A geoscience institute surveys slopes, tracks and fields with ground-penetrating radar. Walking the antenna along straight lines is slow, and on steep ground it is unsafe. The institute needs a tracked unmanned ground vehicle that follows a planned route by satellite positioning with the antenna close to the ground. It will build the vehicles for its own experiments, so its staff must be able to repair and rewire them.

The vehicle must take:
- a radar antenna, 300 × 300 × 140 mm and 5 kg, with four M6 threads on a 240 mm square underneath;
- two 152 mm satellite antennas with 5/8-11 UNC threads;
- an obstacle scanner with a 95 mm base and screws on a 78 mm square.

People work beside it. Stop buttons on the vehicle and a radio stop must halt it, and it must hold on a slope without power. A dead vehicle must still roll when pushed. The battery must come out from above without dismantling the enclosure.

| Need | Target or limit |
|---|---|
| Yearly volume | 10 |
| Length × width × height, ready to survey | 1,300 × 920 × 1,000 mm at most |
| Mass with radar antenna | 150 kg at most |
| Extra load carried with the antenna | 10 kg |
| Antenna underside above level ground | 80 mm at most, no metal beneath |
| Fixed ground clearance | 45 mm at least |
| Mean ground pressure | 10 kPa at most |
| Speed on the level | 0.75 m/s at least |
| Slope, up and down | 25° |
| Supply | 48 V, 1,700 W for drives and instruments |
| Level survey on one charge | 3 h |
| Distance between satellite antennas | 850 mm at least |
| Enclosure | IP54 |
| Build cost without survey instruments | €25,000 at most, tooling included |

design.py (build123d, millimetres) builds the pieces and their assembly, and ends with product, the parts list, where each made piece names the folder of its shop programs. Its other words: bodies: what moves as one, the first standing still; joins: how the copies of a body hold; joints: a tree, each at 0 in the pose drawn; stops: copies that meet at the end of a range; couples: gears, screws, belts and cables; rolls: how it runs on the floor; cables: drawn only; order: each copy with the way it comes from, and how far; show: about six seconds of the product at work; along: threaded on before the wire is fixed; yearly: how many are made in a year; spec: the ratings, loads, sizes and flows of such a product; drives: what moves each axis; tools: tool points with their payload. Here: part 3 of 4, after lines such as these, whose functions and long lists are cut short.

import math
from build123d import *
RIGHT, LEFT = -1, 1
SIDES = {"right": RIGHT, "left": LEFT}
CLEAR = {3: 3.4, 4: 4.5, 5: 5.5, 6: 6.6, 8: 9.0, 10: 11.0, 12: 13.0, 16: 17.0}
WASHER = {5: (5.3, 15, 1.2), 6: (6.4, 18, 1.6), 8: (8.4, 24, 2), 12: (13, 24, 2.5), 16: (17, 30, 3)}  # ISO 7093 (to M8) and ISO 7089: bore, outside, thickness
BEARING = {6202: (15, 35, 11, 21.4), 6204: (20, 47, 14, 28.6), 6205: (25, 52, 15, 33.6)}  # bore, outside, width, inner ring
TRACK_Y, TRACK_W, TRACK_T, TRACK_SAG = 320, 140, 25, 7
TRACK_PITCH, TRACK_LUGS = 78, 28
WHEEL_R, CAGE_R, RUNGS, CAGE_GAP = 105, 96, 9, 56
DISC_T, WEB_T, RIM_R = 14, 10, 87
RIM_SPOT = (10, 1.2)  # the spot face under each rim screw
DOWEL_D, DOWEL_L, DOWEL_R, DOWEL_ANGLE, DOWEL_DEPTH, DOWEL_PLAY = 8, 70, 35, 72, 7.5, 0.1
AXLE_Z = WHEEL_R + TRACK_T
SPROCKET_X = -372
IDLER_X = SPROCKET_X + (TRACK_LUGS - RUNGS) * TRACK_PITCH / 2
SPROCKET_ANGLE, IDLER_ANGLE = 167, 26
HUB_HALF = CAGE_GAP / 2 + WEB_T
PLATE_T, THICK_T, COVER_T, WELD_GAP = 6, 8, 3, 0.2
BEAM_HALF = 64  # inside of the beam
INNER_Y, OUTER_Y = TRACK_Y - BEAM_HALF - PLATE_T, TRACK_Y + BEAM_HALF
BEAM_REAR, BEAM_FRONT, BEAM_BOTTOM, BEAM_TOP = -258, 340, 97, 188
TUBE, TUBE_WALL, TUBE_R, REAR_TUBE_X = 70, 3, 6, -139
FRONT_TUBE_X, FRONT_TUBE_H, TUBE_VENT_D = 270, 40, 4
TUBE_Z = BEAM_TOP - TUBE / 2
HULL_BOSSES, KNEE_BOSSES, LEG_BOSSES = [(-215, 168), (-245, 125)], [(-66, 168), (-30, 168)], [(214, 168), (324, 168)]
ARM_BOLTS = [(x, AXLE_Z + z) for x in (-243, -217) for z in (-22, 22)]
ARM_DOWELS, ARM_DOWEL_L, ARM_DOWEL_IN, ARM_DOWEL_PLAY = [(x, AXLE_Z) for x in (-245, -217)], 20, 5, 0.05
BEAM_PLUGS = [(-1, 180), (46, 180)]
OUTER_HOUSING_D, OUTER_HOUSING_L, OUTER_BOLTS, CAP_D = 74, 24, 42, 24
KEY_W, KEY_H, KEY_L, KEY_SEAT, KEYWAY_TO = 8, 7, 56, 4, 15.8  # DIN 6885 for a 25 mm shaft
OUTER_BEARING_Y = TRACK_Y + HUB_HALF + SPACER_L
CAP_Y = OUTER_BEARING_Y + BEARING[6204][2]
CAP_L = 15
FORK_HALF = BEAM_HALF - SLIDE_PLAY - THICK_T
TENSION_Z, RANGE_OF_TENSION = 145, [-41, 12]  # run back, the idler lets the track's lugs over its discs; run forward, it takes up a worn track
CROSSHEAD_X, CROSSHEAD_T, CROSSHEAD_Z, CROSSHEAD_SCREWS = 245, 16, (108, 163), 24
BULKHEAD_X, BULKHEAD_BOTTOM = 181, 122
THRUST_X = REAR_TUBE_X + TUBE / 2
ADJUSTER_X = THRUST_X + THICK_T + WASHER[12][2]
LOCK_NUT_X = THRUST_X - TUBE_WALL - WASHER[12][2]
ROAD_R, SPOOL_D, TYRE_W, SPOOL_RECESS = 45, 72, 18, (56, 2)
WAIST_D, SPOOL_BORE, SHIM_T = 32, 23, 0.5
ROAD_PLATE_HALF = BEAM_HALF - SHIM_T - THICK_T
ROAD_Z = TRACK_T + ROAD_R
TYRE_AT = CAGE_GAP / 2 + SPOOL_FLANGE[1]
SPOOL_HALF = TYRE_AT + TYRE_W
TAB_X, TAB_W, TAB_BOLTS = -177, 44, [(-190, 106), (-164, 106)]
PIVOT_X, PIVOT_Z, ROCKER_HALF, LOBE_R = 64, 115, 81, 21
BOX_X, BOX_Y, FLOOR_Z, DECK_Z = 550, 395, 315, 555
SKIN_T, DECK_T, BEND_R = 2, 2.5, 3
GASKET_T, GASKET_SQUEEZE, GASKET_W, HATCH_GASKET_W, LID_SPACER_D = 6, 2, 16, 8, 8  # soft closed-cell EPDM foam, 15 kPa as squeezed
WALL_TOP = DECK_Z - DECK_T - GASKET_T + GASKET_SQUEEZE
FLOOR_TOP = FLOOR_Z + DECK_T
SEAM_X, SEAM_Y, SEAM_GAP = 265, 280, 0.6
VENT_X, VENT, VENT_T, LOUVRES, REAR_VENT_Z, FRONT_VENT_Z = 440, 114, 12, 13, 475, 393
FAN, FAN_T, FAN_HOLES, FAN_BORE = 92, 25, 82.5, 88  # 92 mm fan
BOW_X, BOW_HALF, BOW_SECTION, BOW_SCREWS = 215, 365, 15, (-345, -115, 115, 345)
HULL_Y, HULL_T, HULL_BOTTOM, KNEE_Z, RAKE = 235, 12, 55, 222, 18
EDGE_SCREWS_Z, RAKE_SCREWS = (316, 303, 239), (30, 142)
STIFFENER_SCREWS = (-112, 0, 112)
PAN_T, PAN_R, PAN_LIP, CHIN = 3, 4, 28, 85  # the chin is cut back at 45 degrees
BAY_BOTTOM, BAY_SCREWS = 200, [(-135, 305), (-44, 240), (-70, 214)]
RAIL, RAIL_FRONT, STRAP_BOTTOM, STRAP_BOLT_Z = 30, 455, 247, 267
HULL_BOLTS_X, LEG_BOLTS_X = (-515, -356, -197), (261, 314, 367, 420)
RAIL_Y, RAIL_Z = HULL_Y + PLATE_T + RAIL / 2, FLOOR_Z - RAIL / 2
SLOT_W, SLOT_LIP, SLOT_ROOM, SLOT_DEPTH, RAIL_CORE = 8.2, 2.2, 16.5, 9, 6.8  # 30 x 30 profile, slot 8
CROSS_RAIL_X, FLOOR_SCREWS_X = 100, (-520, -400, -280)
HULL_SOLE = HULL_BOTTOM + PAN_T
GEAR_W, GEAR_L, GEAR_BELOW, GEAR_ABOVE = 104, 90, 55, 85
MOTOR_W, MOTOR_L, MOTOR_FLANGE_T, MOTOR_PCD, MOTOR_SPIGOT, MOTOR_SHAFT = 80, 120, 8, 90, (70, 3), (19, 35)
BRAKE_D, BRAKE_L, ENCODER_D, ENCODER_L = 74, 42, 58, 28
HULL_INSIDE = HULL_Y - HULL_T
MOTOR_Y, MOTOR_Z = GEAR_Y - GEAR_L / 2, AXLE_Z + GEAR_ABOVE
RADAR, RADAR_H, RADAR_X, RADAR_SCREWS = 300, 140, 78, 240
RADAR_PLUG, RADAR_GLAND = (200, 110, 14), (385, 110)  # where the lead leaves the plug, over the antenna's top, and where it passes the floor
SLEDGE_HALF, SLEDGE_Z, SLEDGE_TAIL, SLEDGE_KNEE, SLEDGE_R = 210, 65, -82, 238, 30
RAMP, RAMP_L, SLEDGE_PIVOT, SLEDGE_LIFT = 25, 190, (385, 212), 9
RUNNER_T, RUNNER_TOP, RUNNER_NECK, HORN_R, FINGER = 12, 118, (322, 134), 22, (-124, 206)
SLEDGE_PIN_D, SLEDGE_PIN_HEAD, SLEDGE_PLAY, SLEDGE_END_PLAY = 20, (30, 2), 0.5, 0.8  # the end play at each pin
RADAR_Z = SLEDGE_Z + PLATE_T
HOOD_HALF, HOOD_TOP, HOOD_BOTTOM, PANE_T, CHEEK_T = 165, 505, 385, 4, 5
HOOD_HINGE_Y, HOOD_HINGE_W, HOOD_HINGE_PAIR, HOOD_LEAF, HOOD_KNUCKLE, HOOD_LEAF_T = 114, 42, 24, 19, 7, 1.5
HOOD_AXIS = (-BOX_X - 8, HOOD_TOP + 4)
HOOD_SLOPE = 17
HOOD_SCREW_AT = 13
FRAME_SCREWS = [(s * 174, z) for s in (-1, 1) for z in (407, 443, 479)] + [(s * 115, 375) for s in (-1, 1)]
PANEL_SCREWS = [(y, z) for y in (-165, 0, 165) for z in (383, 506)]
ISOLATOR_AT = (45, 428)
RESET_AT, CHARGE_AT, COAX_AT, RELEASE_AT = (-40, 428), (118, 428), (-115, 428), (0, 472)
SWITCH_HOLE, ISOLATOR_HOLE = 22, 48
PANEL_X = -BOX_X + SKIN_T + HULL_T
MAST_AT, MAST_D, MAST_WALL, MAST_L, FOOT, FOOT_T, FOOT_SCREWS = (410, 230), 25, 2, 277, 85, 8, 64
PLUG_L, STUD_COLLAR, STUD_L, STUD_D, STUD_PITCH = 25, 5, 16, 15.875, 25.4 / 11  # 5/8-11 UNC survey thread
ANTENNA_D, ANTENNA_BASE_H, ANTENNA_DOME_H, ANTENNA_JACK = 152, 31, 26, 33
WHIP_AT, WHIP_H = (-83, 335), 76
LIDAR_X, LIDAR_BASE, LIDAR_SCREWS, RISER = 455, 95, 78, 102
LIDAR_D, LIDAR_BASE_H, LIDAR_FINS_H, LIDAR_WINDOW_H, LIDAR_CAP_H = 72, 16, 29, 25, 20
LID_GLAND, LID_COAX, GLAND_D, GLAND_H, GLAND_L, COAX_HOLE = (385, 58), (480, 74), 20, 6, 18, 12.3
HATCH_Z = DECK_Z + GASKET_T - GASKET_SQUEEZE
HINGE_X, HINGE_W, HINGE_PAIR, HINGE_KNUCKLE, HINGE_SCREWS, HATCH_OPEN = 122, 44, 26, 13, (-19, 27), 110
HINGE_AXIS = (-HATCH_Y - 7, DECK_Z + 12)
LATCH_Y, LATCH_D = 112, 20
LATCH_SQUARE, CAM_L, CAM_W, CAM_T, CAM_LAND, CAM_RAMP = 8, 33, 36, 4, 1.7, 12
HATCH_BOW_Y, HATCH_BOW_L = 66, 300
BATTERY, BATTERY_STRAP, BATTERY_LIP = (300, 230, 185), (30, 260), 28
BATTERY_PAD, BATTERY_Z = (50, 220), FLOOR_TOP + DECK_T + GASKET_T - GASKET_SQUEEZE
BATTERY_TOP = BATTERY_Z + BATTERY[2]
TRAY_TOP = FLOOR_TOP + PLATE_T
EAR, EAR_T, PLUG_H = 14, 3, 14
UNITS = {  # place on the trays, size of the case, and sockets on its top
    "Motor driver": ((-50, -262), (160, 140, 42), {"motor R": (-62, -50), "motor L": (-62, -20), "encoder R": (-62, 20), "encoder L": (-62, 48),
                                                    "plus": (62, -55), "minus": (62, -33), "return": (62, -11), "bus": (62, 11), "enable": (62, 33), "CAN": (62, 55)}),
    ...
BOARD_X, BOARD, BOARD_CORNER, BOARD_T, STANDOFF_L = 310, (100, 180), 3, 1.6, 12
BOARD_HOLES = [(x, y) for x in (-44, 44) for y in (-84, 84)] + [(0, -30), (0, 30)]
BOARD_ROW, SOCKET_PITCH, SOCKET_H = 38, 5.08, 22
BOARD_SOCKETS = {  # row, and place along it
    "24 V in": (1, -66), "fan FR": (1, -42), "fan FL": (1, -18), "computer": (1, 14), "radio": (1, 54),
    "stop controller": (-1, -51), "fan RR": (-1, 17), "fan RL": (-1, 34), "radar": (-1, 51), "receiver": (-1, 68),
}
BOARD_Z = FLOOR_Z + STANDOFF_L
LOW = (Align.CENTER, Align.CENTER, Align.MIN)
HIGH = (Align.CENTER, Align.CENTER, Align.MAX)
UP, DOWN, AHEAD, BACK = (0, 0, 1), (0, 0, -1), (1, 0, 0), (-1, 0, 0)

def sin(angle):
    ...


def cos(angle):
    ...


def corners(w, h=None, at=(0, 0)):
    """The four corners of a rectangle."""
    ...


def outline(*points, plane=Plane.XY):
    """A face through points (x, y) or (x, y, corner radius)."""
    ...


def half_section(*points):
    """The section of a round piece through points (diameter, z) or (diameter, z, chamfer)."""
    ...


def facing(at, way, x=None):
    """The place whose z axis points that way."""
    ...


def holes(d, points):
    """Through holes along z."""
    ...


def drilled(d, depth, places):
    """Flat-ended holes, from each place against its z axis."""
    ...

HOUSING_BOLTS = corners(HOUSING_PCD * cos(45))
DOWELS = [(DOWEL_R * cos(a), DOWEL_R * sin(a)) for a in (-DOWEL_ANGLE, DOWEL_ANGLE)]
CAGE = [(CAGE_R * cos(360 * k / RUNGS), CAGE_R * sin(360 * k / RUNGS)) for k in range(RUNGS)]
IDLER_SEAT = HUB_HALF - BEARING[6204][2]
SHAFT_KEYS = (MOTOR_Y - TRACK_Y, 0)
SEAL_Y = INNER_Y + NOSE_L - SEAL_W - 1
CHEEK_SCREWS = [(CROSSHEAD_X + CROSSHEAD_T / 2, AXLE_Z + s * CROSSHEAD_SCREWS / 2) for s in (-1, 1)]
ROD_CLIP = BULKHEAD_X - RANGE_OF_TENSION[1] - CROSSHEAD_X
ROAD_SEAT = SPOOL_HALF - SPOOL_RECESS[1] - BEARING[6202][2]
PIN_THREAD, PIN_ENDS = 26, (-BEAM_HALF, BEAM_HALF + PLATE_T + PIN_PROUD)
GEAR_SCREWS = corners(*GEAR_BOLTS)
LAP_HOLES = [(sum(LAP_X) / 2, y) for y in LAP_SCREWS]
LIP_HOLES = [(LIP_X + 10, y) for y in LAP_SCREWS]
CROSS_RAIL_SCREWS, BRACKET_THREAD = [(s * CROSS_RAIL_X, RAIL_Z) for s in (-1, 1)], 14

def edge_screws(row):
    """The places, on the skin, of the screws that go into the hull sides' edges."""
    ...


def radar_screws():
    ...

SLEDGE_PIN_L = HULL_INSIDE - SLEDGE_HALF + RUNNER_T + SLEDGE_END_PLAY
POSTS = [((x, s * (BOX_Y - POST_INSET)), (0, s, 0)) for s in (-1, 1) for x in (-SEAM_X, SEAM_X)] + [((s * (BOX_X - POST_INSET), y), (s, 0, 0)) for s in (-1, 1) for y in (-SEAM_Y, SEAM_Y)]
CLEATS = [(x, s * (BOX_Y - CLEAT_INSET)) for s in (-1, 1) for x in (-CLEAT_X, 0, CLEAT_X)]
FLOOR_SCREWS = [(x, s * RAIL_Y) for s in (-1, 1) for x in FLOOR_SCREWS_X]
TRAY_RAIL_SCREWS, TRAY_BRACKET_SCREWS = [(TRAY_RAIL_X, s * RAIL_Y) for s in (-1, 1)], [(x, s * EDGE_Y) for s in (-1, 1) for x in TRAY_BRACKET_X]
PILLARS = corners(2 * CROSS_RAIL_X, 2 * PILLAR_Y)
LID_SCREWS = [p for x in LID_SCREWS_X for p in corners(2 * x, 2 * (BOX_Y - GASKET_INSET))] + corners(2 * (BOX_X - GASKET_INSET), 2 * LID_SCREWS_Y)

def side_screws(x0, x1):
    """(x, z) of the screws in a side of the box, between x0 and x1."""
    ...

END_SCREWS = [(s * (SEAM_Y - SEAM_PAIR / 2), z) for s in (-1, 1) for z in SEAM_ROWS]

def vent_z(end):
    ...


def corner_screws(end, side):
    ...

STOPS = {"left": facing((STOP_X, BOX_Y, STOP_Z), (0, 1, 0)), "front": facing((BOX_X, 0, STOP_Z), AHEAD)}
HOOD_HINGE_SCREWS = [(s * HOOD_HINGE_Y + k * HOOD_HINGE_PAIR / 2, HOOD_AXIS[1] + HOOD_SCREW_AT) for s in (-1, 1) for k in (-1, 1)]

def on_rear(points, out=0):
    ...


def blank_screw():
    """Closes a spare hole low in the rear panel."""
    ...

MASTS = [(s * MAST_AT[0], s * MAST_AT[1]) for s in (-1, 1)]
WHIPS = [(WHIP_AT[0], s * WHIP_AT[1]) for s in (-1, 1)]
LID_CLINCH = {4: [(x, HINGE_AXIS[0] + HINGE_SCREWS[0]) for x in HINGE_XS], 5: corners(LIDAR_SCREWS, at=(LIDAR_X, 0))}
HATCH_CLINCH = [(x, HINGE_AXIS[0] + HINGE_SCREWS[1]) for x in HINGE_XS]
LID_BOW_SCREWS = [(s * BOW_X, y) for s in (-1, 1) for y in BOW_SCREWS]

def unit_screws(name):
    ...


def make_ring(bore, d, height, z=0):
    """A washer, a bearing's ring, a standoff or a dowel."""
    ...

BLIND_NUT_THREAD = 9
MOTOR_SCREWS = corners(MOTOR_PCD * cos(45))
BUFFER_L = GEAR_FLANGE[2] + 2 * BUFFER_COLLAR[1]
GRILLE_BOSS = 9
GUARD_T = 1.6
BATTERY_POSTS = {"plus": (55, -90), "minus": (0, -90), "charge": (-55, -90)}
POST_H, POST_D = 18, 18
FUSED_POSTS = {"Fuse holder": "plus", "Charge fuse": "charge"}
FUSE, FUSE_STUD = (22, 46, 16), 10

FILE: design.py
def make_hood_hinge_leaf():
    """x along the axis, y down the pane, z into it."""
    with BuildPart() as leaf:
        with Locations((0, HOOD_KNUCKLE / 2 + 0.5)):
            Box(HOOD_HINGE_W, HOOD_LEAF - HOOD_KNUCKLE / 2, HOOD_LEAF_T, align=(Align.CENTER, Align.MIN, Align.MAX))
        Box(HOOD_HINGE_W / 3, HOOD_KNUCKLE, HOOD_LEAF_T, align=(Align.CENTER, Align.MIN, Align.MAX))
        with Locations(facing((0, 0, 0), AHEAD)):
            Cylinder(HOOD_KNUCKLE / 2, HOOD_HINGE_W / 3)
            Hole(1.55)
        holes(CLEAR[4], [(s * HOOD_HINGE_PAIR / 2, HOOD_SCREW_AT) for s in (-1, 1)])
    return leaf.part


HINGE_FOOT_T, HINGE_LUG = 5, 11


def make_hatch_hinge_base():
    """About the hinge axis, which runs along x. Its lug stops the open hatch."""
    low, end = DECK_Z - HINGE_AXIS[1], HINGE_SCREWS[0] - 7
    with BuildPart() as base:
        with BuildSketch(Plane.YZ):
            Circle(HINGE_KNUCKLE / 2)
            add(outline((0, 0), (HINGE_LUG * cos(HATCH_OPEN), HINGE_LUG * sin(HATCH_OPEN)), (-HINGE_LUG, 7), (-HINGE_LUG, low + HINGE_FOOT_T), (end, low + HINGE_FOOT_T, 2), (end, low), (4, low), (4, 0)))
        extrude(amount=HINGE_W / 2, both=True)
        with Locations(facing((0, 0, 0), AHEAD)):
            Cylinder(HINGE_KNUCKLE / 2 + 2, HINGE_W / 3 + 0.4, mode=Mode.SUBTRACT)
            Cylinder(2.5, HINGE_W)
        holes(CLEAR[4], [(s * HINGE_PAIR / 2, HINGE_SCREWS[0]) for s in (-1, 1)])
    return base.part


def make_hatch_hinge_leaf():
    low, start, end = HATCH_Z + DECK_T - HINGE_AXIS[1], HINGE_KNUCKLE / 2 + 0.5, HINGE_SCREWS[1] + 7
    with BuildPart() as leaf:
        extrude(outline((start, 0), (end, 0, 2), (end, low), (start, low), plane=Plane.YZ), HINGE_W / 2, both=True)
        Box(HINGE_W / 3, start + 1, 4, align=(Align.CENTER, Align.MIN, Align.MAX))
        with Locations(facing((0, 0, 0), AHEAD)):
            Cylinder(HINGE_KNUCKLE / 2, HINGE_W / 3)
            Hole(2.53)
        holes(CLEAR[4], [(s * HINGE_PAIR / 2, HINGE_SCREWS[1]) for s in (-1, 1)])
    return leaf.part


LATCH_DROP = HATCH_Z + DECK_T - (DECK_Z - DECK_T)  # from the top of the hatch to the cam


def make_latch_body():
    with BuildPart() as body:
        revolve(half_section((12.1, 0.2 - LATCH_DROP), (LATCH_D, 0.2 - LATCH_DROP), (LATCH_D, 0), (28, 0), (28, 2.5, 1.2), (12.1, 2.5)), Axis.Z)
    return body.part


def make_latch_spindle():
    with BuildPart() as spindle:
        revolve(half_section((0, -LATCH_DROP), (12, -LATCH_DROP), (12, 2.5), (17, 2.5), (17, 6, 1), (0, 6)), Axis.Z)
        with Locations((0, 0, -LATCH_DROP)):
            Box(LATCH_SQUARE, LATCH_SQUARE, CAM_T - 0.2, align=HIGH)
        with BuildSketch(Plane.XZ):
            with Locations((0, 11)):
                SlotOverall(28, 16)
                SlotOverall(23, 11, mode=Mode.SUBTRACT)
        extrude(amount=1.25, both=True)
        drilled(5, 12, [facing((0, 0, -LATCH_DROP - CAM_T + 0.2), DOWN)])
    return spindle.part


JACK_L, BOOT_L = 16, 40


def make_antenna_base():
    """z = 0 on the mast's collar; the TNC plug hangs on its x side, with the lead's boot."""
    r, h = ANTENNA_D / 2, ANTENNA_BASE_H
    with BuildPart() as base:
        with BuildSketch(Plane.XZ):
            with BuildLine():
                Polyline((r - 1, h), (0, h), (0, 0), (MAST_D / 2, 0), (MAST_D / 2, 3), (30, 3))
                ThreePointArc((30, 3), (55, 12), (r - 1, h))
            make_face()
        revolve(axis=Axis.Z)
        with Locations((ANTENNA_JACK, 0, 12 - JACK_L)):
            Cylinder(6.5, JACK_L, align=LOW)
            Cone(3, 4.2, BOOT_L, align=HIGH)
        drilled(STUD_D, STUD_L + 3, [facing((0, 0, 0), DOWN)])
    return base.part


def make_antenna_dome():
    r, h = ANTENNA_D / 2, ANTENNA_DOME_H
    with BuildPart() as dome:
        with BuildSketch(Plane.XZ):
            with BuildLine():
                Polyline((0, h), (0, 0), (r, 0), (r - 4, 11))
                TangentArc((0, h), (r - 4, 11), tangent=(1, 0))
            make_face()
        revolve(axis=Axis.Z)
    return dome.part


WHIP_THREAD = 11


def make_whip():
    with BuildPart() as whip:
        revolve(half_section((0, -WHIP_THREAD), (6, -WHIP_THREAD), (6, 0), (12, 0), (12, 8), (10, 9), (10, 34), (7.5, 38), (7, WHIP_H, 1), (0, WHIP_H)), Axis.Z)
    return whip.part


LIDAR_PLUG, LIDAR_FOOT_T = (LIDAR_D / 2 + 52, LIDAR_BASE_H + 17), 10


def lidar_fins(z, height, foot, top):
    with Locations(*[Rot(0, 0, 360 * (k + 0.5) / 28) for k in range(28)]):
        add(Solid.extrude(outline((20, z), (foot, z), (top, z + height), (20, z + height), plane=Plane.XZ.offset(-1.5)).face(), (0, -3, 0)))


def make_lidar_base():
    top = LIDAR_BASE_H + LIDAR_FINS_H
    with BuildPart() as base:
        with BuildSketch():
            RectangleRounded(LIDAR_BASE, LIDAR_BASE, 6)
        extrude(amount=LIDAR_FOOT_T)
        revolve(half_section((0, LIDAR_FOOT_T), (LIDAR_BASE - 2, LIDAR_FOOT_T), (LIDAR_BASE - 8, LIDAR_BASE_H), (LIDAR_D - 2, LIDAR_BASE_H), (LIDAR_D - 2, top), (0, top)), Axis.Z)
        lidar_fins(LIDAR_BASE_H, LIDAR_FINS_H - 1, LIDAR_D / 2 + 7, LIDAR_D / 2 + 2)
        with Locations(facing((0, 0, LIDAR_PLUG[1]), AHEAD)):
            Cylinder(7, LIDAR_PLUG[0] - 16, align=LOW)
            Cylinder(4.5, LIDAR_PLUG[0], align=LOW)
        holes(CLEAR[5], corners(LIDAR_SCREWS))
    return base.part


def make_lidar_window():
    return make_ring(0, LIDAR_D - 2, LIDAR_WINDOW_H)


def make_lidar_cap():
    with BuildPart() as cap:
        revolve(half_section((0, 0), (LIDAR_D + 2, 0), (LIDAR_D + 2, 6), (LIDAR_D - 12, 8), (LIDAR_D - 26, LIDAR_CAP_H), (0, LIDAR_CAP_H)), Axis.Z)
        lidar_fins(4, LIDAR_CAP_H - 5, LIDAR_D / 2, LIDAR_D / 2 - 1)
    return cap.part


# ---------------------------------------------------------------- where each copy sits, and the order of assembly

PLACES, BODIES, JOINS, NAMED = {}, {"frame": []}, [], {}
HULL_SIDES = ("Hull side-1", "Hull side-2")


def put(piece, places, way=None, travel=50, body="frame", **words):
    """Places copies of a piece, and gives the step that fits them; they come in along their own z axis unless a way is given."""
    places = places if isinstance(places, list) else [places]
    before = PLACES.setdefault(piece, [])
    names = [f"{piece}-{len(before) + k + 1}" for k in range(len(places))]
    before += places
    BODIES.setdefault(body, []).extend(names)
    way = [round(v, 6) + 0 for v in (way or places[0].z_axis.direction)]
    return {"put": names, **(words or {"from": way, "travel": travel})}


def put_each(piece, places, **how):
    """As put, with one step for each direction."""
    ways = {}
    for place in places:
        ways.setdefault(tuple(round(v, 3) + 0 for v in place.z_axis.direction), []).append(place)
    return [put(piece, some, **how) for some in ways.values()]


def together(*steps):
    return {**steps[0], "put": [name for step in steps for name in step["put"]]}


def first(step):
    return step["put"][0]


def join(step, other, kind):
    """Joins every copy of a step to one other copy, and gives the step back."""
    JOINS.extend([name, other if isinstance(other, str) else first(other), kind] for name in step["put"])
    return step


def sealed(step, *others):
    for other in others:
        join(step, other, "glue")
    return step


def group(name, steps, way=None, travel=100, **words):
    return [{"group": name, "steps": steps}, {"put": ["@" + name], **(words or {"from": list(way), "travel": travel})}]


def shifted(place, by, turned=False):
    """The place so far along its own z axis, and turned over if asked."""
    return place * Pos(0, 0, by) * Rot(180 * turned, 0, 0)


def outboard(side, x, y, z, turn=0):
    return facing((x, side * y, z), (0, side, 0), (cos(turn), 0, sin(turn)))


def inboard(side, x, y, z, turn=0):
    return facing((x, side * y, z), (0, -side, 0), (cos(turn), 0, sin(turn)))


def upright(side, y, t, x=0, z=0):
    """The place of a flat plate that lies from y to y + t off the centre plane."""
    return facing((x, side * (y + t / 2) + t / 2, z), (0, -1, 0))


def across(side, x, z, turn=0):
    """For a wheel's axis: the place so far out from the middle of the track, to its outer (1) or inner (-1) end."""
    return lambda end, by: (outboard if end > 0 else inboard)(side, x, TRACK_Y + end * by, z, turn)


def bearing(number, place, turning, fixed, seat, journal, outer_turns):
    """Both rings of a bearing in one step, pressed on its journal, and into its seat unless it floats."""
    inner = join(put(f"Bearing {number} inner", place, body=fixed if outer_turns else turning), journal, "press")
    outer = put(f"Bearing {number} outer", place, body=turning if outer_turns else fixed)
    return together(inner, join(outer, seat, "press") if seat else outer)


def circlip(place, shaft, body):
    return join(put("Circlip", place, body=body, in_place="opened"), shaft, "snap")


def chassis():
    """Fillet-welded in a jig, then coated."""
    rear = put("Rear tube", Pos(REAR_TUBE_X, 0, TUBE_Z), UP)
    steps, front = [rear], None
    for name, s in SIDES.items():
        out, back = (0, s, 0), (0, -s, 0)
        inner = join(put("Inner plate", upright(s, INNER_Y, PLATE_T), out), rear, "weld")
        guide = join(put("Fork guide", upright(s, INNER_Y + PLATE_T, THICK_T), out), inner, "weld")
        steps += group(f"{name} inner plate", [inner, join(put("Boss", [inboard(s, x, INNER_Y, z) for x, z in HULL_BOSSES + KNEE_BOSSES + LEG_BOSSES]), inner, "weld"), guide], out, 200)
        if not front:
            front = put("Front tube", Pos(FRONT_TUBE_X, 0, BEAM_TOP - FRONT_TUBE_H / 2), UP, 100)
            steps.append(front)
        join(inner, front, "weld")
        outer = join(put("Outer plate", upright(s, OUTER_Y, PLATE_T), out), rear, "weld")
        steps += group(f"{name} outer plate", [
            outer, join(put("Fork guide", upright(s, OUTER_Y - THICK_T, THICK_T), back), outer, "weld"),
            join(put("Nut plate", upright(s, OUTER_Y - THICK_T, THICK_T), back), outer, "weld"),
            join(put("Doubler", upright(s, OUTER_Y + PLATE_T, PLATE_T), out), outer, "weld")], out)
        steps.append(join(put("Thrust plate", facing((THRUST_X, s * TRACK_Y, 0), AHEAD)), rear, "weld"))
        webs = [put("Bulkhead", facing((BULKHEAD_X, s * TRACK_Y, 0), AHEAD), UP, 100),
                put("Top plate", Pos(0, s * TRACK_Y, BEAM_TOP - COVER_T)), put("Tail plate", Pos(REAR_TUBE_X - TUBE / 2, s * TRACK_Y, BEAM_TOP - COVER_T))]
        steps += [join(join(web, inner, "weld"), outer, "weld") for web in webs]
        NAMED.update({(name, "bulkhead"): first(webs[0]), (name, "top plate"): first(webs[1]), (name, "guide"): first(guide), (name, "outer plate"): first(outer)})
    return steps + put_each("Button screw M5x6", [outboard(s, x, OUTER_Y + PLATE_T, z) for s in SIDES.values() for x, z in BEAM_PLUGS])  # they close spare holes


def cage(at, hub, body):
    """The cage and its disc, pressed on a hub from either end and screwed together at every rung."""
    inner, outer = (join(put(piece, at(end, CAGE_GAP / 2), body=body, travel=100), hub, "press") for piece, end in (("Wheel cage", -1), ("Wheel disc", 1)))
    NAMED.update({(body, "cage"): first(inner), (body, "disc"): first(outer)})
    return [inner, outer, put("Button screw M5x16", [at(1, CAGE_GAP / 2 + DISC_T - RIM_SPOT[1]) * Pos(x, y) for x, y in CAGE], body=body)]

def axle_nuts(at, by, m, body):
    return [step for end in (-1, 1) for step in (put(f"Washer M{m}", at(end, by), body=body), put(f"Lock nut M{m}" if m < 16 else "Nut M16", at(end, by + WASHER[m][2]), body=body))]


def idler(name, s):
    """The idler in its fork, and the screw that sets it. Ratchet ring spanners of 8 and 18 mm reach screw and lock nut through the open end of the rear tube."""
    fork, wheel = f"{name} fork", f"{name} idler"
    at, square = across(s, IDLER_X, AXLE_Z, IDLER_ANGLE), across(s, IDLER_X, AXLE_Z)
    hub, pin = put("Idler hub", at(1, 0), body=wheel), put("Idler axle", at(1, 0), body=fork, travel=150)
    steps = [hub, *cage(at, hub, wheel), pin]
    for end in (-1, 1):
        steps += [bearing(6204, at(end, IDLER_SEAT), wheel, fork, hub, pin, True), put("Idler collar", at(end, HUB_HALF), body=fork)]

    def on_screw(x, way):
        return facing((x, s * TRACK_Y, TENSION_Z), way)

    head = put("Crosshead", Pos(CROSSHEAD_X + CROSSHEAD_T / 2, s * TRACK_Y, 0), body=fork)
    rod = join(put("Push rod", on_screw(CROSSHEAD_X, AHEAD), BACK, body=fork), head, "press")
    for end in (-1, 1):
        way = (0, s * end, 0)
        cheek = facing((0, s * (TRACK_Y + end * FORK_HALF), AXLE_Z), way) * Pos(0, -AXLE_Z)
        steps += [put("Fork cheek", cheek, body=fork)]
        if end < 0:
            NAMED[name, "cheek"] = first(steps[-1])
            steps += group(f"{name} crosshead", [head, rod], BACK)
        steps += [put("Countersunk screw M8x20", [cheek * Pos(x, z, THICK_T) for x, z in CHEEK_SCREWS], body=fork)]
    steps += axle_nuts(square, FORK_HALF + THICK_T, 16, fork)
    screw, out_of_tube = put("Adjuster", on_screw(ADJUSTER_X, AHEAD), body=f"{name} adjuster"), [[-35, 0, 0], [0, 0, 15], [0, s * 120, 0]]
    lock = put("Nut M12", on_screw(LOCK_NUT_X, BACK), body=f"{name} lock nut", path=out_of_tube)
    clip = circlip(on_screw(CROSSHEAD_X + ROD_CLIP, BACK), rod, fork)
    NAMED.update({(name, "screw"): first(screw), (name, "lock nut"): first(lock), (name, "rod"): first(rod), (name, "clip"): first(clip)})
    return [*group(f"{name} adjuster", [screw, put("Washer M12", on_screw(ADJUSTER_X, BACK))], AHEAD, 500),
            put("Washer M12", on_screw(THRUST_X - TUBE_WALL, BACK), path=out_of_tube), lock, *group(fork, steps, AHEAD, 200), clip]


def road_wheel(wheel, s, x, carrier):
    at = across(s, x, ROAD_Z)
    spool, pin = put("Road spool", at(1, 0), body=wheel), put("Road axle", at(1, 0), body=carrier, travel=150)
    steps = [spool, pin]
    for end in (-1, 1):
        tyre = join(put("Road tyre", at(end, TYRE_AT), body=wheel, travel=70), spool, "snap")
        if end == s:
            NAMED[wheel, "tyre"] = first(tyre)
        steps += [tyre, bearing(6202, at(end, ROAD_SEAT), wheel, carrier, spool, pin, True), put("Road collar", at(end, SPOOL_HALF - SPOOL_RECESS[1]), body=carrier)]
    return group(wheel, steps, (0, s, 0))


def road_wheels(name, s):
    """One wheel on fixed tabs, and two on a rocker."""
    rocker, pivot = f"{name} rocker", across(s, PIVOT_X, PIVOT_Z)
    fixed = road_wheel(f"{name} road wheel 1", s, TAB_X, "frame")
    fixed += [put("Roller tab", upright(s, TRACK_Y + end * (ROAD_PLATE_HALF + THICK_T / 2) - THICK_T / 2, THICK_T), (0, s * end, 0)) for end in (-1, 1)]
    fixed += axle_nuts(across(s, TAB_X, ROAD_Z), ROAD_PLATE_HALF + THICK_T, 12, "frame")
    swung = []
    for end in (-1, 1):
        plate = put("Rocker plate", upright(s, TRACK_Y + end * (ROAD_PLATE_HALF + PLATE_T / 2) - PLATE_T / 2, PLATE_T, PIVOT_X, PIVOT_Z), (0, s * end, 0), body=rocker)
        swung += [plate, join(put("Rocker bush", pivot(end, ROAD_PLATE_HALF + PLATE_T), body=rocker), plate, "press")]
        if end < 0:
            swung += road_wheel(f"{name} road wheel 2", s, PIVOT_X - ROCKER_HALF, rocker) + road_wheel(f"{name} road wheel 3", s, PIVOT_X + ROCKER_HALF, rocker)
    for x in (PIVOT_X - ROCKER_HALF, PIVOT_X + ROCKER_HALF):
        swung += axle_nuts(across(s, x, ROAD_Z), ROAD_PLATE_HALF + PLATE_T, 12, rocker)
    NAMED[name, "rocker plate"] = first(plate)
    steps = group(f"{name} fixed wheel", fixed, DOWN)
    steps += [put("Tab shim", [upright(s, y, SHIM_T) for y in (INNER_Y + PLATE_T, OUTER_Y - SHIM_T)], path=[[TAB_W + 6, 0, 0], [0, 0, -50]]),
              *put_each("Bolt M8x16", [across(s, x, z)(end, BEAM_HALF + PLATE_T) for end in (-1, 1) for x, z in TAB_BOLTS])]
    pin, faces = put("Rocker pin", pivot(1, 0), travel=150), [pivot(-1, BEAM_HALF + PLATE_T), pivot(1, PIN_ENDS[1])]
    steps += [*group(rocker, swung, DOWN, 150), pin, *put_each("Washer M12", faces)]
    return steps + [join(put("Bolt M12x25", shifted(face, WASHER[12][2])), pin, "glue") for face in faces]  # thread lock


def sprocket(name, s):
    """Inner housing, hull side and leg; then the sprocket on its shaft, and the outer arm."""
    body, out, back = f"{name} sprocket", (0, s, 0), (0, -s, 0)
    at = across(s, SPROCKET_X, AXLE_Z, SPROCKET_ANGLE)

    def on_axis(y):
        return outboard(s, SPROCKET_X, y, AXLE_Z)

    shaft, housing = put("Drive shaft", at(1, 0), body=body), put("Inner housing", on_axis(HULL_Y))
    steps = group(f"{name} inner housing", [housing, bearing(6205, inboard(s, SPROCKET_X, HULL_Y + BEARING[6205][2], AXLE_Z), body, "frame", housing, shaft, False),
                                            join(put("Lip seal", on_axis(SEAL_Y)), housing, "press")], back)
    steps += [sealed(put("Hull side", upright(s, HULL_INSIDE, HULL_T), UP, 300), housing), put("Front leg", upright(s, HULL_INSIDE, HULL_T), UP, 100),
              put("Cap screw M10x25", [inboard(s, x, HULL_INSIDE, z) for x, z in HULL_BOSSES + LEG_BOSSES]),
              put("Cap screw M8x30", [on_axis(INNER_Y + PLATE_T) * Pos(x, y) for x, y in HOUSING_BOLTS])]
    hub = put("Drive hub", at(1, 0), body=body, travel=120)
    dowels = join(put("Dowel", [at(1, -DOWEL_L / 2) * Pos(x, y) for x, y in DOWELS], body=body, travel=80), hub, "press")
    wheel = group(f"{name} cage", [hub, dowels, *cage(at, hub, body)], out, 120)
    steps += group(body, [shaft, put("Key", at(1, SHAFT_KEYS[1]), (cos(SPROCKET_ANGLE), 0, sin(SPROCKET_ANGLE)), body=body), *wheel,
                          put("Shaft spacer", at(1, HUB_HALF), body=body), bearing(6204, on_axis(OUTER_BEARING_Y), body, "frame", None, shaft, False)], out, 250)
    arm_y = OUTER_Y + PLATE_T
    steps += [circlip(inboard(s, SPROCKET_X, HULL_Y, AXLE_Z), shaft, body),
              join(put("Arm dowel", [outboard(s, x, arm_y + ARM_DOWEL_IN - ARM_DOWEL_L, z) for x, z in ARM_DOWELS]), NAMED[name, "outer plate"], "press")]
    steps += group(f"{name} drive arm", [put("Outer housing", inboard(s, SPROCKET_X, arm_y, AXLE_Z)), put("Drive arm", outboard(s, 0, arm_y, AXLE_Z) * Pos(0, -AXLE_Z)),
                                         put("Bolt M6x20", [on_axis(arm_y + THICK_T) * Pos(x, y) for x, y in corners(OUTER_BOLTS)])], out)
    return steps + [put("Bolt M8x25", [outboard(s, x, arm_y + THICK_T, z) for x, z in ARM_BOLTS]),
                    put("End cap", on_axis(CAP_Y), body=body), join(put("Countersunk screw M8x30", on_axis(CAP_Y + CAP_L), body=body), shaft, "glue")]  # thread lock


def motor_place(s):
    return Location((SPROCKET_X, s * MOTOR_Y, MOTOR_Z), (0, 0, 90 - 90 * s))


def geared_motor(name, s):
    body, rotor, motor = f"{name} sprocket", f"{name} rotor", motor_place(s)
    key = outboard(s, SPROCKET_X, MOTOR_Y, AXLE_Z, SPROCKET_ANGLE)
    parts = {"case": put("Reducer case", motor * Pos(0, GEAR_L / 2, -GEAR_ABOVE)), "output": put("Reducer output", key, body=body), "input": put("Reducer input", motor, body=rotor),
             "stator": put("Motor stator", motor), "rotor": put("Motor rotor", motor, body=rotor), "brake": put("Motor brake", shifted(motor, MOTOR_L)),
             "encoder": put("Motor encoder", shifted(motor, MOTOR_L + BRAKE_L))}
    NAMED.update({(name, part): first(step) for part, step in parts.items()})
    mounts = [inboard(s, SPROCKET_X + x, HULL_INSIDE, AXLE_Z + z) for x, z in GEAR_SCREWS]
    steps = [together(*list(parts.values())[:3], put("Reducer buffer", mounts), put("Buffer core", mounts)), together(*list(parts.values())[3:]),
             put("Cap screw M6x20", [motor * Pos(x, y, MOTOR_FLANGE_T) for x, y in MOTOR_SCREWS])]
    return [put("Key", key, (cos(SPROCKET_ANGLE), 0, sin(SPROCKET_ANGLE)), 15, body), *group(f"{name} geared motor", steps, path=[[0, -s * 105, 0], [0, 0, 300]]),
            put("Washer M8", [shifted(mount, BUFFER_L) for mount in mounts]), put("Cap screw M8x30", [shifted(mount, BUFFER_L + WASHER[8][2]) for mount in mounts], travel=35)]


def slot_nuts(rail, points, turn):
    """Slid in from the end of their rail."""
    return [rail, *[put("Slot nut", Location((x, y, FLOOR_Z), (0, 0, turn)), (cos(turn), sin(turn), 0), 1100) for x, y in points]]


def rail_bolts(s, xs):
    """Each on a washer that bridges the slot."""
    places = [outboard(s, x, RAIL_Y + RAIL / 2, RAIL_Z) for x in xs]
    return [put("Washer M8", places), put("Cap screw M8x50", [shifted(place, WASHER[8][2]) for place in places], travel=60)]


def underbody():
    """Pan, rails, knee brackets with their guards, and tracks."""
    pan = sealed(put("Hull pan", Pos()), *HULL_SIDES)
    steps = group("pan", [pan, join(put("Clinch nut M4", [facing((*at, FLOOR_Z - PAN_T), DOWN) for at in LIP_HOLES], travel=20), pan, "press")], DOWN, 300)
    steps += put_each("Button screw M4x10", edge_screws("pan"), travel=20)
    for name, s in SIDES.items():
        out, bolts = (0, s, 0), HULL_BOLTS_X + LEG_BOLTS_X
        steps += [sealed(put("Hull strap", upright(s, HULL_Y, PLATE_T), out), HULL_SIDES[s > 0]), put("Leg strap", upright(s, HULL_Y, PLATE_T), out),
                  put("Button screw M8x16", [outboard(s, x, HULL_Y + PLATE_T, STRAP_BOLT_Z) for x in bolts])]
        for piece, screws, xs in (("Rail", FLOOR_SCREWS, HULL_BOLTS_X), ("Front rail", TRAY_RAIL_SCREWS, LEG_BOLTS_X)):
            steps += group(f"{name} {piece.lower()}", slot_nuts(put(piece, Pos(0, s * RAIL_Y, RAIL_Z)), [p for p in screws if p[1] * s > 0], 0), out) + rail_bolts(s, xs)
        steps += [put("Knee bracket", upright(s, HULL_INSIDE, HULL_T), UP, 100), put("Cap screw M10x25", [inboard(s, x, HULL_INSIDE, z) for x, z in KNEE_BOSSES]),
                  put("Bay guard", upright(s, HULL_Y, SKIN_T), out), put("Black screw M4x12", [outboard(s, x, HULL_Y + SKIN_T, z) for x, z in BAY_SCREWS])]
    for (x, z), face in zip(CROSS_RAIL_SCREWS, (HULL_Y + SKIN_T, HULL_Y)):  # the rear screws also pass the guards
        steps += group(f"cross rail at {x}", slot_nuts(put("Cross rail", Location((x, 0, z), (0, 0, 90))), [p for p in PILLARS if p[0] == x], 90), UP)
        steps += put_each("Black screw M8x30", [outboard(s, x, face, z) for s in SIDES.values()])
    return steps + [put("Track", facing((0, s * TRACK_Y, AXLE_Z), (0, -1, 0)), in_place="wound") for s in SIDES.values()]  # endless, levered over the retracted idler


def equipment():
    """The floor with its posts, and all that stands on it."""
    floor = sealed(put("Floor", Pos(0, 0, FLOOR_Z)), "Hull pan-1", "Hull strap-1", "Hull strap-2")
    steps = group("floor", [
        floor, join(put("Standoff", [Pos(BOARD_X + u, v, FLOOR_Z) for u, v in BOARD_HOLES], DOWN), floor, "press"),
        put("Post", [facing((*at, FLOOR_TOP), UP, (way[1], way[0], 0)) for at, way in POSTS]), put("Cleat", [Pos(*at, FLOOR_TOP) for at in CLEATS]),
        put("Button screw M5x12", [facing((*at, FLOOR_Z), DOWN) for at in [at for at, _ in POSTS] + CLEATS]),
        put("Cable gland", facing((*RADAR_GLAND, FLOOR_Z), DOWN)), put("Gland nut", Pos(*RADAR_GLAND, FLOOR_TOP))], UP, 150)
    steps += [put("Button screw M4x10", [Pos(*at, FLOOR_TOP) for at in LIP_HOLES])]
    steps += [put("Button screw M6x10", [Pos(*at, FLOOR_TOP) for at in FLOOR_SCREWS]), *[sealed(put(tray, Pos(0, 0, FLOOR_TOP)), floor) for tray in ("Power tray", "Signal tray")],
              put("Button screw M6x16", [Pos(*at, TRAY_TOP) for at in TRAY_RAIL_SCREWS]), put("Cap screw M6x20", [Pos(*at, TRAY_TOP) for at in TRAY_BRACKET_SCREWS])]
    steps += [put(name, Pos(*at, TRAY_TOP)) for name, (at, _, _) in UNITS.items()]
    steps += [put("Button screw M4x8", [Pos(*at, TRAY_TOP + EAR_T) for name in UNITS for at in unit_screws(name)])]
    board = put("Power board", Pos(BOARD_X, 0, BOARD_Z))
    plugs = join(put("Plug 2 pole", [Pos(BOARD_X + row * BOARD_ROW, y, BOARD_Z + BOARD_T) for row, y in BOARD_SOCKETS.values()]), board, "solder")
    steps += group("board", [board, plugs], UP) + [put("Button screw M3x6", [Pos(BOARD_X + u, v, BOARD_Z + BOARD_T) for u, v in BOARD_HOLES])]
    pan = sealed(put("Battery tray", Pos(0, 0, FLOOR_TOP)), floor)
    return steps + [pan, put("Battery pillar", [Pos(*at, FLOOR_TOP + DECK_T) for at in PILLARS]),
                    join(put("Battery pad", [Pos(s * CROSS_RAIL_X, 0, FLOOR_TOP + DECK_T) for s in (-1, 1)]), pan, "glue"), put("Battery", Pos(0, 0, BATTERY_Z), travel=220),
                    *[put(fuse, Pos(*BATTERY_POSTS[post], BATTERY_TOP + POST_H)) for fuse, post in FUSED_POSTS.items()],
                    put("Battery strap", [Pos(s * CROSS_RAIL_X, 0, BATTERY_TOP) for s in (-1, 1)]), put("Button screw M5x12", [Pos(*at, BATTERY_TOP + PAN_T) for at in PILLARS])]


def fan_place(end, side):
    return facing((end * VENT_X, side * (BOX_Y - SKIN_T), vent_z(end)), (0, -side, 0), (side, 0, 0))


def on_panel(at):
    return facing((PANEL_X, *at), BACK)


def in_panel(piece, place, nut="Panel nut"):
    """From outside, with its nut behind the sheet."""
    return [put(piece, place, travel=70), put(nut, shifted(place, -SKIN_T, True), travel=70)]


def wall(piece, place, spans):
    """A panel with the clinch nuts in its flange; spans(x, y) picks the posts and lid screws that lie along it."""
    panel = sealed(put(piece, place), "Floor-1", *[f"Post-{k + 1}" for k, (at, _) in enumerate(POSTS) if spans(*at)])
    return [panel, join(put("Blind nut M5", [facing((*at, WALL_TOP - SKIN_T), DOWN) for at in LID_SCREWS if spans(*at)], travel=20), panel, "press")]


def rear_wall():
    """The rear panel with its controls and their hood."""
    flat = facing((-BOX_X + SKIN_T, 0, 0), AHEAD)
    steps = wall("Rear panel", Pos(), lambda x, y: x < 0 and abs(y) <= SEAM_Y)
    rear = sealed(steps[0], "Hull pan-1", *HULL_SIDES)
    frame = sealed(put("Panel frame", flat), rear)
    panel = [sealed(put("Control panel", shifted(flat, HULL_T)), frame), *in_panel("Isolator", on_panel(ISOLATOR_AT), "Isolator nut"), *in_panel("Reset button", on_panel(RESET_AT)),
             *in_panel("Brake release", on_panel(RELEASE_AT)), *in_panel("Charge socket", on_panel(CHARGE_AT)), *in_panel("Coax bulkhead", on_panel(COAX_AT), "Thin nut M12")]
    slope = Plane((HOOD_AXIS[0], 0, HOOD_AXIS[1]), x_dir=(0, -1, 0), z_dir=(cos(HOOD_SLOPE), 0, -sin(HOOD_SLOPE))).location
    pane = put("Hood pane", slope, body="hood")
    hood = [pane, join(put("Hood cheek", [upright(s, HOOD_HALF - CHEEK_T, CHEEK_T) for s in (-1, 1)], AHEAD, body="hood"), pane, "glue")]
    for y in (-HOOD_HINGE_Y, HOOD_HINGE_Y):
        hood += [together(put("Hood hinge base", Pos(HOOD_AXIS[0], y, HOOD_AXIS[1]), BACK), put("Hood hinge leaf", slope * Pos(-y, 0), body="hood"))]
    bolts = [slope * Pos(y, HOOD_SCREW_AT) for y, _ in HOOD_HINGE_SCREWS]
    hood += [put("Button screw M4x12", [shifted(p, -HOOD_LEAF_T, True) for p in bolts], body="hood"), put("Lock nut M4", [shifted(p, PANE_T) for p in bolts], body="hood")]
    steps += [join(put("Clinch nut M4", [Pos(*at, HULL_SOLE + SKIN_T) for at in LAP_HOLES], travel=20), rear, "press"), frame, put("Button screw M4x10", on_rear(FRAME_SCREWS)),
              put("Rear stiffener", flat * Pos(0, EDGE_SCREWS_Z[0])), put("Button screw M4x10", on_rear([(y, EDGE_SCREWS_Z[0]) for y in STIFFENER_SCREWS])),
              put("Button screw M4x10", blank_screw()), put("Lock nut M4", shifted(blank_screw(), -SKIN_T, True)),
              *group("control panel", panel, AHEAD), put("Button screw M4x10", [flat * Pos(y, z, HULL_T + SKIN_T) for y, z in PANEL_SCREWS]),
              *group("hood", hood, BACK), put("Button screw M4x10", on_rear(HOOD_HINGE_SCREWS, HOOD_LEAF_T))]
    return group("rear wall", steps, BACK) + put_each("Button screw M4x10", on_rear(END_SCREWS) + edge_screws("rear") + [facing((*at, HULL_BOTTOM), DOWN) for at in LAP_HOLES])


def walls():
    front = wall("Front panel", Location((BOX_X, 0, 0), (0, 0, 90)), lambda x, y: x > 0 and abs(y) <= SEAM_Y) + in_panel("Stop button", STOPS["front"])
    steps = rear_wall() + group("front wall", front, AHEAD) + [put("Button screw M4x10", [facing((BOX_X, y, z), AHEAD) for y, z in END_SCREWS])]
    for name, s in SIDES.items():
        out = (0, s, 0)
        steps += group(f"{name} wall", wall("Side panel", Location((0, s * BOX_Y, 0), (0, 0, 90 + 90 * s)), lambda x, y: y * s > 0 and abs(x) <= SEAM_X), out)
        steps += [put("Button screw M4x10", [outboard(s, x, BOX_Y, z) for x, z in side_screws(-SEAM_X, SEAM_X)])]
        for word, end in (("Rear", -1), ("Front", 1)):
            fan = fan_place(end, s)
            vent = facing((end * VENT_X, s * BOX_Y, vent_z(end)), out, (-s, 0, 0))
            corner = wall(f"{word} {name} corner", Pos(), lambda x, y: x * end >= SEAM_X and y * s >= SEAM_Y)
            relief = Location((end * BOX_X, s * BOX_Y, 0), (0, 0, s * (90 - 45 * end) + 135))
            corner += [join(put("Corner seal", relief, in_place="poured"), corner[0], "glue")]
            corner += [together(put("Vent grille", vent), put("Filter mat", vent)), put("Fan", fan), put("Fan guard", shifted(fan, FAN_T)),
                       put("Cap screw M4x35", [fan * Pos(x, y, FAN_T + GUARD_T) for x, y in corners(FAN_HOLES)])]
            if s == LEFT and end < 0:
                corner += in_panel("Stop button", STOPS["left"])
            steps += group(f"{word.lower()} {name} corner", corner, out) + put_each("Button screw M4x10", corner_screws(end, s))
    return steps


MAST_TOP = DECK_Z + FOOT_T + MAST_L
DECK_JACK = Location((*LID_COAX, DECK_Z), (0, 0, 180))
JACK_TURNS = (-40, -115)  # where the plug hangs on the rear and the front antenna


def deck():
    """The lid with hatch, masts, whips and lidar. Both gaskets are drawn 6 thick, as cut, in gaps of 4."""
    under, top = DECK_Z - DECK_T, HATCH_Z + DECK_T
    lid, hatch = put("Lid", Pos(0, 0, under)), put("Hatch", Pos(0, 0, HATCH_Z), body="hatch")
    steps = [lid, *[join(put(f"Clinch nut M{m}", [facing((*at, under), DOWN) for at in points]), lid, "press") for m, points in LID_CLINCH.items()],
             sealed(put("Deck bow", [Pos(s * BOW_X, 0, under) for s in (-1, 1)], DOWN), lid), put("Button screw M5x12", [Pos(*at, DECK_Z) for at in LID_BOW_SCREWS]),
             put("Lid gland", Pos(*LID_GLAND, DECK_Z)), put("Gland nut", facing((*LID_GLAND, under), DOWN)),
             put("Coax bulkhead", DECK_JACK), put("Thin nut M12", facing((*LID_COAX, under), DOWN)),
             join(put("Mast backer", [Pos(*at, under - PLATE_T) for at in MASTS], DOWN), lid, "glue"), join(put("Hatch gasket", Pos(0, 0, DECK_Z)), lid, "glue")]
    latch = Pos(0, LATCH_Y, top)
    steps += group("hatch", [hatch, join(put("Clinch nut M4", [facing((*at, HATCH_Z), DOWN) for at in HATCH_CLINCH], body="hatch"), hatch, "press"),
                             join(put("Hatch bow", Pos(0, HATCH_BOW_Y, HATCH_Z), DOWN, body="hatch"), hatch, "glue"),
                             together(put("Latch body", latch, body="hatch"), put("Latch spindle", latch, body="latch")),
                             put("Latch nut", shifted(latch, -DECK_T, True), body="hatch")], UP)
    cam = facing((0, LATCH_Y, under - CAM_T), DOWN)
    steps += [put("Latch cam", Pos(cam.position), DOWN, body="latch"), put("Washer M5", cam, body="latch"),
              join(put("Button screw M5x10", shifted(cam, WASHER[5][2]), body="latch"), "Latch spindle-1", "glue")]  # thread lock
    steps += [together(sealed(put("Hatch hinge base", Pos(x, *HINGE_AXIS)), lid), sealed(put("Hatch hinge leaf", Pos(x, *HINGE_AXIS), body="hatch"), hatch))
              for x in (-HINGE_X, HINGE_X)]
    steps += [put("Black screw M4x12", [Pos(*at, DECK_Z + HINGE_FOOT_T) for at in LID_CLINCH[4]]), put("Black screw M4x12", [Pos(*at, HINGE_AXIS[1]) for at in HATCH_CLINCH], body="hatch")]
    for word, at, turn in zip(("rear", "front"), MASTS, JACK_TURNS):
        foot, antenna = Pos(*at, DECK_Z + FOOT_T), Location((*at, MAST_TOP + STUD_COLLAR), (0, 0, turn))
        mast = put("Mast", foot)
        steps += [sealed(put("Mast foot", Pos(*at, DECK_Z)), lid), put("Black screw M5x16", [foot * Pos(x, y) for x, y in corners(FOOT_SCREWS)])]
        steps += group(f"{word} mast", [mast, join(put("Mast plug", foot, DOWN), mast, "glue"), join(put("Mast stud", Pos(*at, MAST_TOP)), mast, "glue")], UP)
        steps += [put("Cap screw M10x35", facing((*at, under - PLATE_T), DOWN)), together(put("Antenna base", antenna), put("Antenna dome", shifted(antenna, ANTENNA_BASE_H)))]
    lidar, window = Pos(LIDAR_X, 0, DECK_Z + PLATE_T), LIDAR_BASE_H + LIDAR_FINS_H
    steps += [put("Whip", [Pos(*at, DECK_Z) for at in WHIPS]), put("Thin nut M6", [facing((*at, under), DOWN) for at in WHIPS]), sealed(put("Lidar riser", Pos(LIDAR_X, 0, DECK_Z)), lid),
              together(put("Lidar base", lidar), put("Lidar window", shifted(lidar, window)), put("Lidar cap", shifted(lidar, window + LIDAR_WINDOW_H))),
              put("Button screw M5x25", [lidar * Pos(x, y, LIDAR_FOOT_T) for x, y in corners(LIDAR_SCREWS)])]
    steps += [join(put("Lid gasket", Pos(0, 0, under - GASKET_T), DOWN), lid, "glue"), put("Lid spacer", [Pos(*at, WALL_TOP) for at in LID_SCREWS], DOWN)]
    return group("lid", steps, UP) + [put("Black screw M5x16", [Pos(*at, DECK_Z) for at in LID_SCREWS])]


def sledge():
    """Hooked over the rear tube from below and swung up to its two pins; it comes off the same way, with the rest of the robot shut."""
    tray = put("Radar tray", Pos(), body="sledge")
    steps = [tray, join(put("Sledge side", [upright(s, SLEDGE_HALF - RUNNER_T, RUNNER_T) for s in SIDES.values()], UP, body="sledge"), tray, "weld"),
             put("Radar antenna", Pos(RADAR_X, 0, RADAR_Z), body="sledge"), put("Nylon screw", radar_screws(), body="sledge")]
    pins = [inboard(s, SLEDGE_PIVOT[0], HULL_INSIDE, SLEDGE_PIVOT[1]) for s in SIDES.values()]
    unhook = {"at": [THRUST_X - TUBE_R, 0, BEAM_TOP - TUBE_R], "axis": [0, 1, 0], "angle": 12}
    return [*group("sledge", steps, turn=unhook, path=[[20, 0, 0], [0, 0, -220]]), *put_each("Sledge pin", pins),
            *put_each("Cap screw M8x40", [shifted(pin, SLEDGE_PIN_L + SLEDGE_PIN_HEAD[1]) for pin in pins])]


ORDER = chassis()
for stage in (idler, road_wheels, sprocket, geared_motor):
    ORDER += [step for name, s in SIDES.items() for step in stage(name, s)]
ORDER += underbody() + equipment() + walls() + deck() + sledge()


# ---------------------------------------------------------------- the pieces

BLACK, GREY, ZINC, STAINLESS, ALUMINIUM = "#2a2a2a paint", "#b9bdc2 paint", "zinc steel", "stainless steel", "aluminium"
MATT_BLACK, WHEEL_GREY = "#151517 paint", "#a8a5a0 paint"
S235, C45, FREE_STEEL, S303 = "mild steel S235", "steel C45", "free-cutting steel 11SMnPb30", "stainless steel 303"
SHEET, BAR, PROFILE = "aluminium 5052-H32", "aluminium 6061-T6", "aluminium 6063-T6"
MADE = {
    (S235, GREY): ["Outer plate", "Inner plate", "Top plate", "Tail plate", "Doubler", "Nut plate", "Bulkhead", "Thrust plate", "Fork guide", "Rear tube", "Front tube", "Boss",
                   "Drive arm", "Fork cheek", "Crosshead", "Roller tab", "Rocker plate"],
    (BAR, WHEEL_GREY): ["Wheel disc"],
    ("aluminium A356", WHEEL_GREY): ["Wheel cage"],
    (BAR, ALUMINIUM): ["Drive hub", "Idler hub", "Inner housing", "Outer housing", "Road spool", "Post", "Cleat", "Deck bow", "Hatch bow", "Rear stiffener", "Mast plug", "Mast backer", "Power tray", "Signal tray"],
    (BAR, BLACK): ["Hull side", "Front leg", "Hull strap", "Leg strap", "Panel frame", "Mast foot", "Lidar riser"],
    (BAR, MATT_BLACK): ["Knee bracket"],
    (BAR, "#e8be1e paint"): ["Mast"],
    (PROFILE, BLACK): ["Rail", "Front rail", "Cross rail"],
    (SHEET, BLACK): ["Floor", "Hull pan", "Rear right corner", "Rear left corner", "Front right corner", "Front left corner", "Side panel", "Front panel", "Rear panel",
                     "Control panel", "Lid", "Hatch", "Bay guard"],
    (SHEET, ALUMINIUM): ["Battery tray", "Battery strap"],
    (C45, ZINC): ["Drive shaft", "Idler axle", "Road axle", "Adjuster"],
    (FREE_STEEL, ZINC): ["Push rod", "Battery pillar"],
    (S303, STAINLESS): ["Shaft spacer", "End cap", "Idler collar", "Road collar", "Rocker pin", "Sledge pin", "Mast stud"],
    ("stainless steel 304", STAINLESS): ["Latch cam", "Tab shim"],
    ("acetal (POM)", "black plastic"): ["Rocker bush"],
    ("acetal (POM)", "#4f6fc0 plastic"): ["Road tyre"],
    ("PP", "black plastic"): ["Radar tray", "Sledge side"],
    ("acrylic", "#3b302e plastic"): ["Hood pane", "Hood cheek"],
    ("foam", "black rubber"): ["Lid gasket", "Hatch gasket", "Battery pad"],
    ("FR4", "green plastic"): ["Power board"],
}
SCREW_KINDS = {"Bolt": "ISO4017", "Cap screw": "ISO4762", "Button screw": "ISO7380", "Countersunk screw": "ISO10642"}
SCREWS = {name: (standard, *map(int, name.rpartition("M")[2].split("x"))) for name in PLACES for kind, standard in SCREW_KINDS.items() if name.startswith(kind + " M")}
SCREWS.update({"Black screw M4x12": ("ISO7380", 4, 12), "Black screw M5x16": ("ISO7380", 5, 16), "Black screw M8x30": ("ISO7380", 8, 30)})


def thread(male, d, pitch, a, b):
    return {"male": male, "d": d, "pitch": pitch, "from": list(a), "to": list(b)}


def along_z(male, d, pitch, z0, z1, points=((0, 0),)):
    return [thread(male, d, pitch, (*p, z0), (*p, z1)) for p in points]


def bought(name, finish, grams, threads=None, **more):
    return {"bought": name, "finish": finish, "grams": grams, **({"threads": threads} if threads else {}), **more}


REDUCER = "shaft-mounted right-angle bevel-helical reducer 40:1, 170 Nm, hollow shaft 25, on four rubber buffers, for an 80 mm motor flange"
MOTOR = "brushless servo motor 48 V 750 W 3000 rpm 2.4 Nm, with 24 V 4 Nm spring-applied brake with hand release, and 1000-line encoder"
ANTENNA, LIDAR, VENT_UNIT = "multi-band GNSS survey antenna, 152 mm, 5/8-11, TNC", "spinning 3D lidar, 32 beams, PoE 15 W", "louvred filter grille 114 mm for a 92 mm fan, with M4 brass inserts"
HOOD_HINGE, HATCH_HINGE, LATCH = "stainless offset torque hinge 42 mm, 0.4 Nm", "torque hinge 44 mm, 2 Nm, with stop at 110 degrees", "splash-proof quarter-turn latch with ring and detent"
PIECES = {name: {"folder": name.lower().replace(" ", "_"), "material": material, "finish": finish} for (material, finish), names in MADE.items() for name in names}
PIECES.update({name: {"bought": f"{standard} M{m}x{length}", "finish": "blackened steel" if name.startswith("Black") else STAINLESS} for name, (standard, m, length) in SCREWS.items()})
RING_GRAMS = {6202: (15, 30), 6204: (36, 70), 6205: (46, 82)}
PIECES.update({f"Bearing {number} {ring}": bought(f"sealed ball bearing {number}-2RS C3, greased for life", "steel", grams) for number in BEARING for ring, grams in zip(("inner", "outer"), RING_GRAMS[number])})
PIECES.update({name: {"bought": standard} for name, standard in {
    "Lock nut M4": "ISO10511 M4", "Lock nut M12": "ISO7040 M12", "Nut M16": "ISO4032 M16", "Thin nut M6": "ISO4035 M6x0.75",
    "Thin nut M12": "ISO4035 M12x1", "Nut M12": "ISO4032 M12", "Washer M12": "ISO7089 M12", "Washer M16": "ISO7089 M16", "Clinch nut M4": "CLINCH M4", "Clinch nut M5": "CLINCH M5",
    "Standoff": f"STANDOFF M3x{STANDOFF_L}", "Dowel": f"ISO2338 {DOWEL_D}x{DOWEL_L}", "Arm dowel": f"ISO2338 {DOWEL_D}x{ARM_DOWEL_L}"}.items()})
PIECES.update({
    "Track": bought(f"rubber track {TRACK_W} x {TRACK_PITCH} x {TRACK_LUGS}, aramid cords", "#232323 rubber", 10000, material="rubber NR"),

    "Key": bought(f"parallel key DIN 6885 A {KEY_W} x {KEY_H} x {KEY_L}", "steel", 24),
    "Washer M5": bought("large washer ISO 7093 M5", STAINLESS, 1.4), "Washer M8": bought("large washer ISO 7093 M8", "blackened steel", 6),
    "Blind nut M5": bought("closed-end self-clinching nut M5", ZINC, 2, along_z(False, 5, 0.8, -0.9, BLIND_NUT_THREAD)),
    "Lid spacer": bought("spacer 5.3 x 8 x 4", STAINLESS, 1),
    "Corner seal": bought("one-part polyurethane sealant, from the cartridge", "black rubber", 0.25, material="rubber"),
    "Circlip": bought("circlip DIN 471 25 x 1.2", "blackened steel", 2, material="spring steel"),
    "Lip seal": bought("shaft seal 32 x 52 x 7", "black rubber", 14, material="rubber NBR"),
    "Slot nut": bought("slot nut M6 for slot 8", ZINC, 8, along_z(False, 6, 1, -0.4, 1 - SLOT_DEPTH)),
    "Nylon screw": bought("nylon countersunk screw M6 x 16", "black plastic", 1, along_z(True, 6, 1, -3.7, -16), material="PA6"),
    "Cable gland": bought("split cable gland M20 x 1.5 for plugged leads of 8 mm", "black plastic", 9, along_z(True, GLAND_D, 1.5, 0, -GLAND_L)),
    "Lid gland": bought("split cable gland M20 x 1.5 for plugged leads of 6 mm", "black plastic", 9, along_z(True, GLAND_D, 1.5, 0, -GLAND_L)),
    "Gland nut": bought("gland lock nut M20 x 1.5", "black plastic", 2, along_z(False, GLAND_D, 1.5, 0, 5)),
    "Isolator nut": bought("panel lock nut M48 x 1.5", "black plastic", 8, along_z(False, ISOLATOR_HOLE, 1.5, 0, 6)),
    "Panel nut": bought("panel lock nut M22 x 1.5", "black plastic", 3, along_z(False, SWITCH_HOLE, 1.5, 0, 6)),
    "Latch nut": bought("lock nut M20 x 1.5, 4 high", ZINC, 6, along_z(False, LATCH_D, 1.5, 0, 4)),
    "Reducer case": bought(REDUCER, "#3f4f66 paint", 3600, along_z(False, 6, 1, GEAR_ABOVE, GEAR_ABOVE - 15, [(x, y - GEAR_L / 2) for x, y in MOTOR_SCREWS])),
    "Reducer output": bought(REDUCER, "steel", 1100), "Reducer input": bought(REDUCER, "steel", 200),
    "Reducer buffer": bought(REDUCER, "black rubber", 5, material="rubber NR"), "Buffer core": bought(REDUCER, ZINC, 5),
    "Motor stator": bought(MOTOR, BLACK, 2100), "Motor rotor": bought(MOTOR, "steel", 1000), "Motor brake": bought(MOTOR, ZINC, 750), "Motor encoder": bought(MOTOR, "black plastic", 100),
    "Vent grille": bought(VENT_UNIT, "#20242c plastic", 55, along_z(False, 4, 0.7, 0, GRILLE_BOSS, corners(FAN_HOLES))), "Filter mat": bought(VENT_UNIT, "black plastic", 2, material="foam"),
    "Fan": bought("fan 92 x 92 x 25, 24 V 3 W", "black plastic", 95), "Fan guard": bought("wire finger guard, 92 mm", "chrome", 16),
    "Battery": bought("LiFePO4 battery 48 V 40 Ah, with BMS protection, thermistor and charging port", "#2f5fa8 plastic", 18000,
                      along_z(False, 8, 1.25, BATTERY[2] + POST_H, BATTERY[2] + POST_H - FUSE_STUD - 4, [BATTERY_POSTS[post] for post in FUSED_POSTS.values()])),
    "Fuse holder": bought("terminal fuse holder with cover and 60 A 80 V fuse", "black plastic", 70, along_z(True, 8, 1.25, 0, -FUSE_STUD)),
    "Charge fuse": bought("terminal fuse holder with cover and 15 A 80 V fuse", "black plastic", 70, along_z(True, 8, 1.25, 0, -FUSE_STUD)),
    "Motor driver": bought("two-channel brushless servo driver 48 V, 2 x 20 A, 2 x 40 A peak, CAN, with precharge, two-channel safe torque off and a brake-release contact", ALUMINIUM, 1100),
    "Contactor": bought("DC contactor 48 V 100 A, coil 24 V 4 W, with mirror contact", "black plastic", 450),
    "Stop controller": bought("two-channel safety controller 24 V, category 3 PL d, with monitored reset, contactor feedback and coded plugs", "#e8be1e plastic", 380),
    "Brake chopper": bought("brake chopper for a 48 V bus, clamping at 58 V, with finned resistor for 8 A and thermal switch", ALUMINIUM, 650),
    "Converter": bought("isolated DC-DC converter 48 V to 24 V 200 W, fused input", ALUMINIUM, 700),
    "Radar controller": bought("ground radar control unit 24 V 20 W", "#d9762b paint", 1400),
    "Radar antenna": bought("shielded ground radar antenna 400 MHz", "#3a3a3a plastic", 5000, along_z(False, 6, 1, 0, 14, corners(RADAR_SCREWS))),
    "Receiver": bought("dual-antenna RTK GNSS receiver 24 V 3 W", "#e8be1e paint", 260), "Radio": bought("2.4 GHz data radio 24 V 6 W, with two-channel remote stop", "#707478 paint", 220),
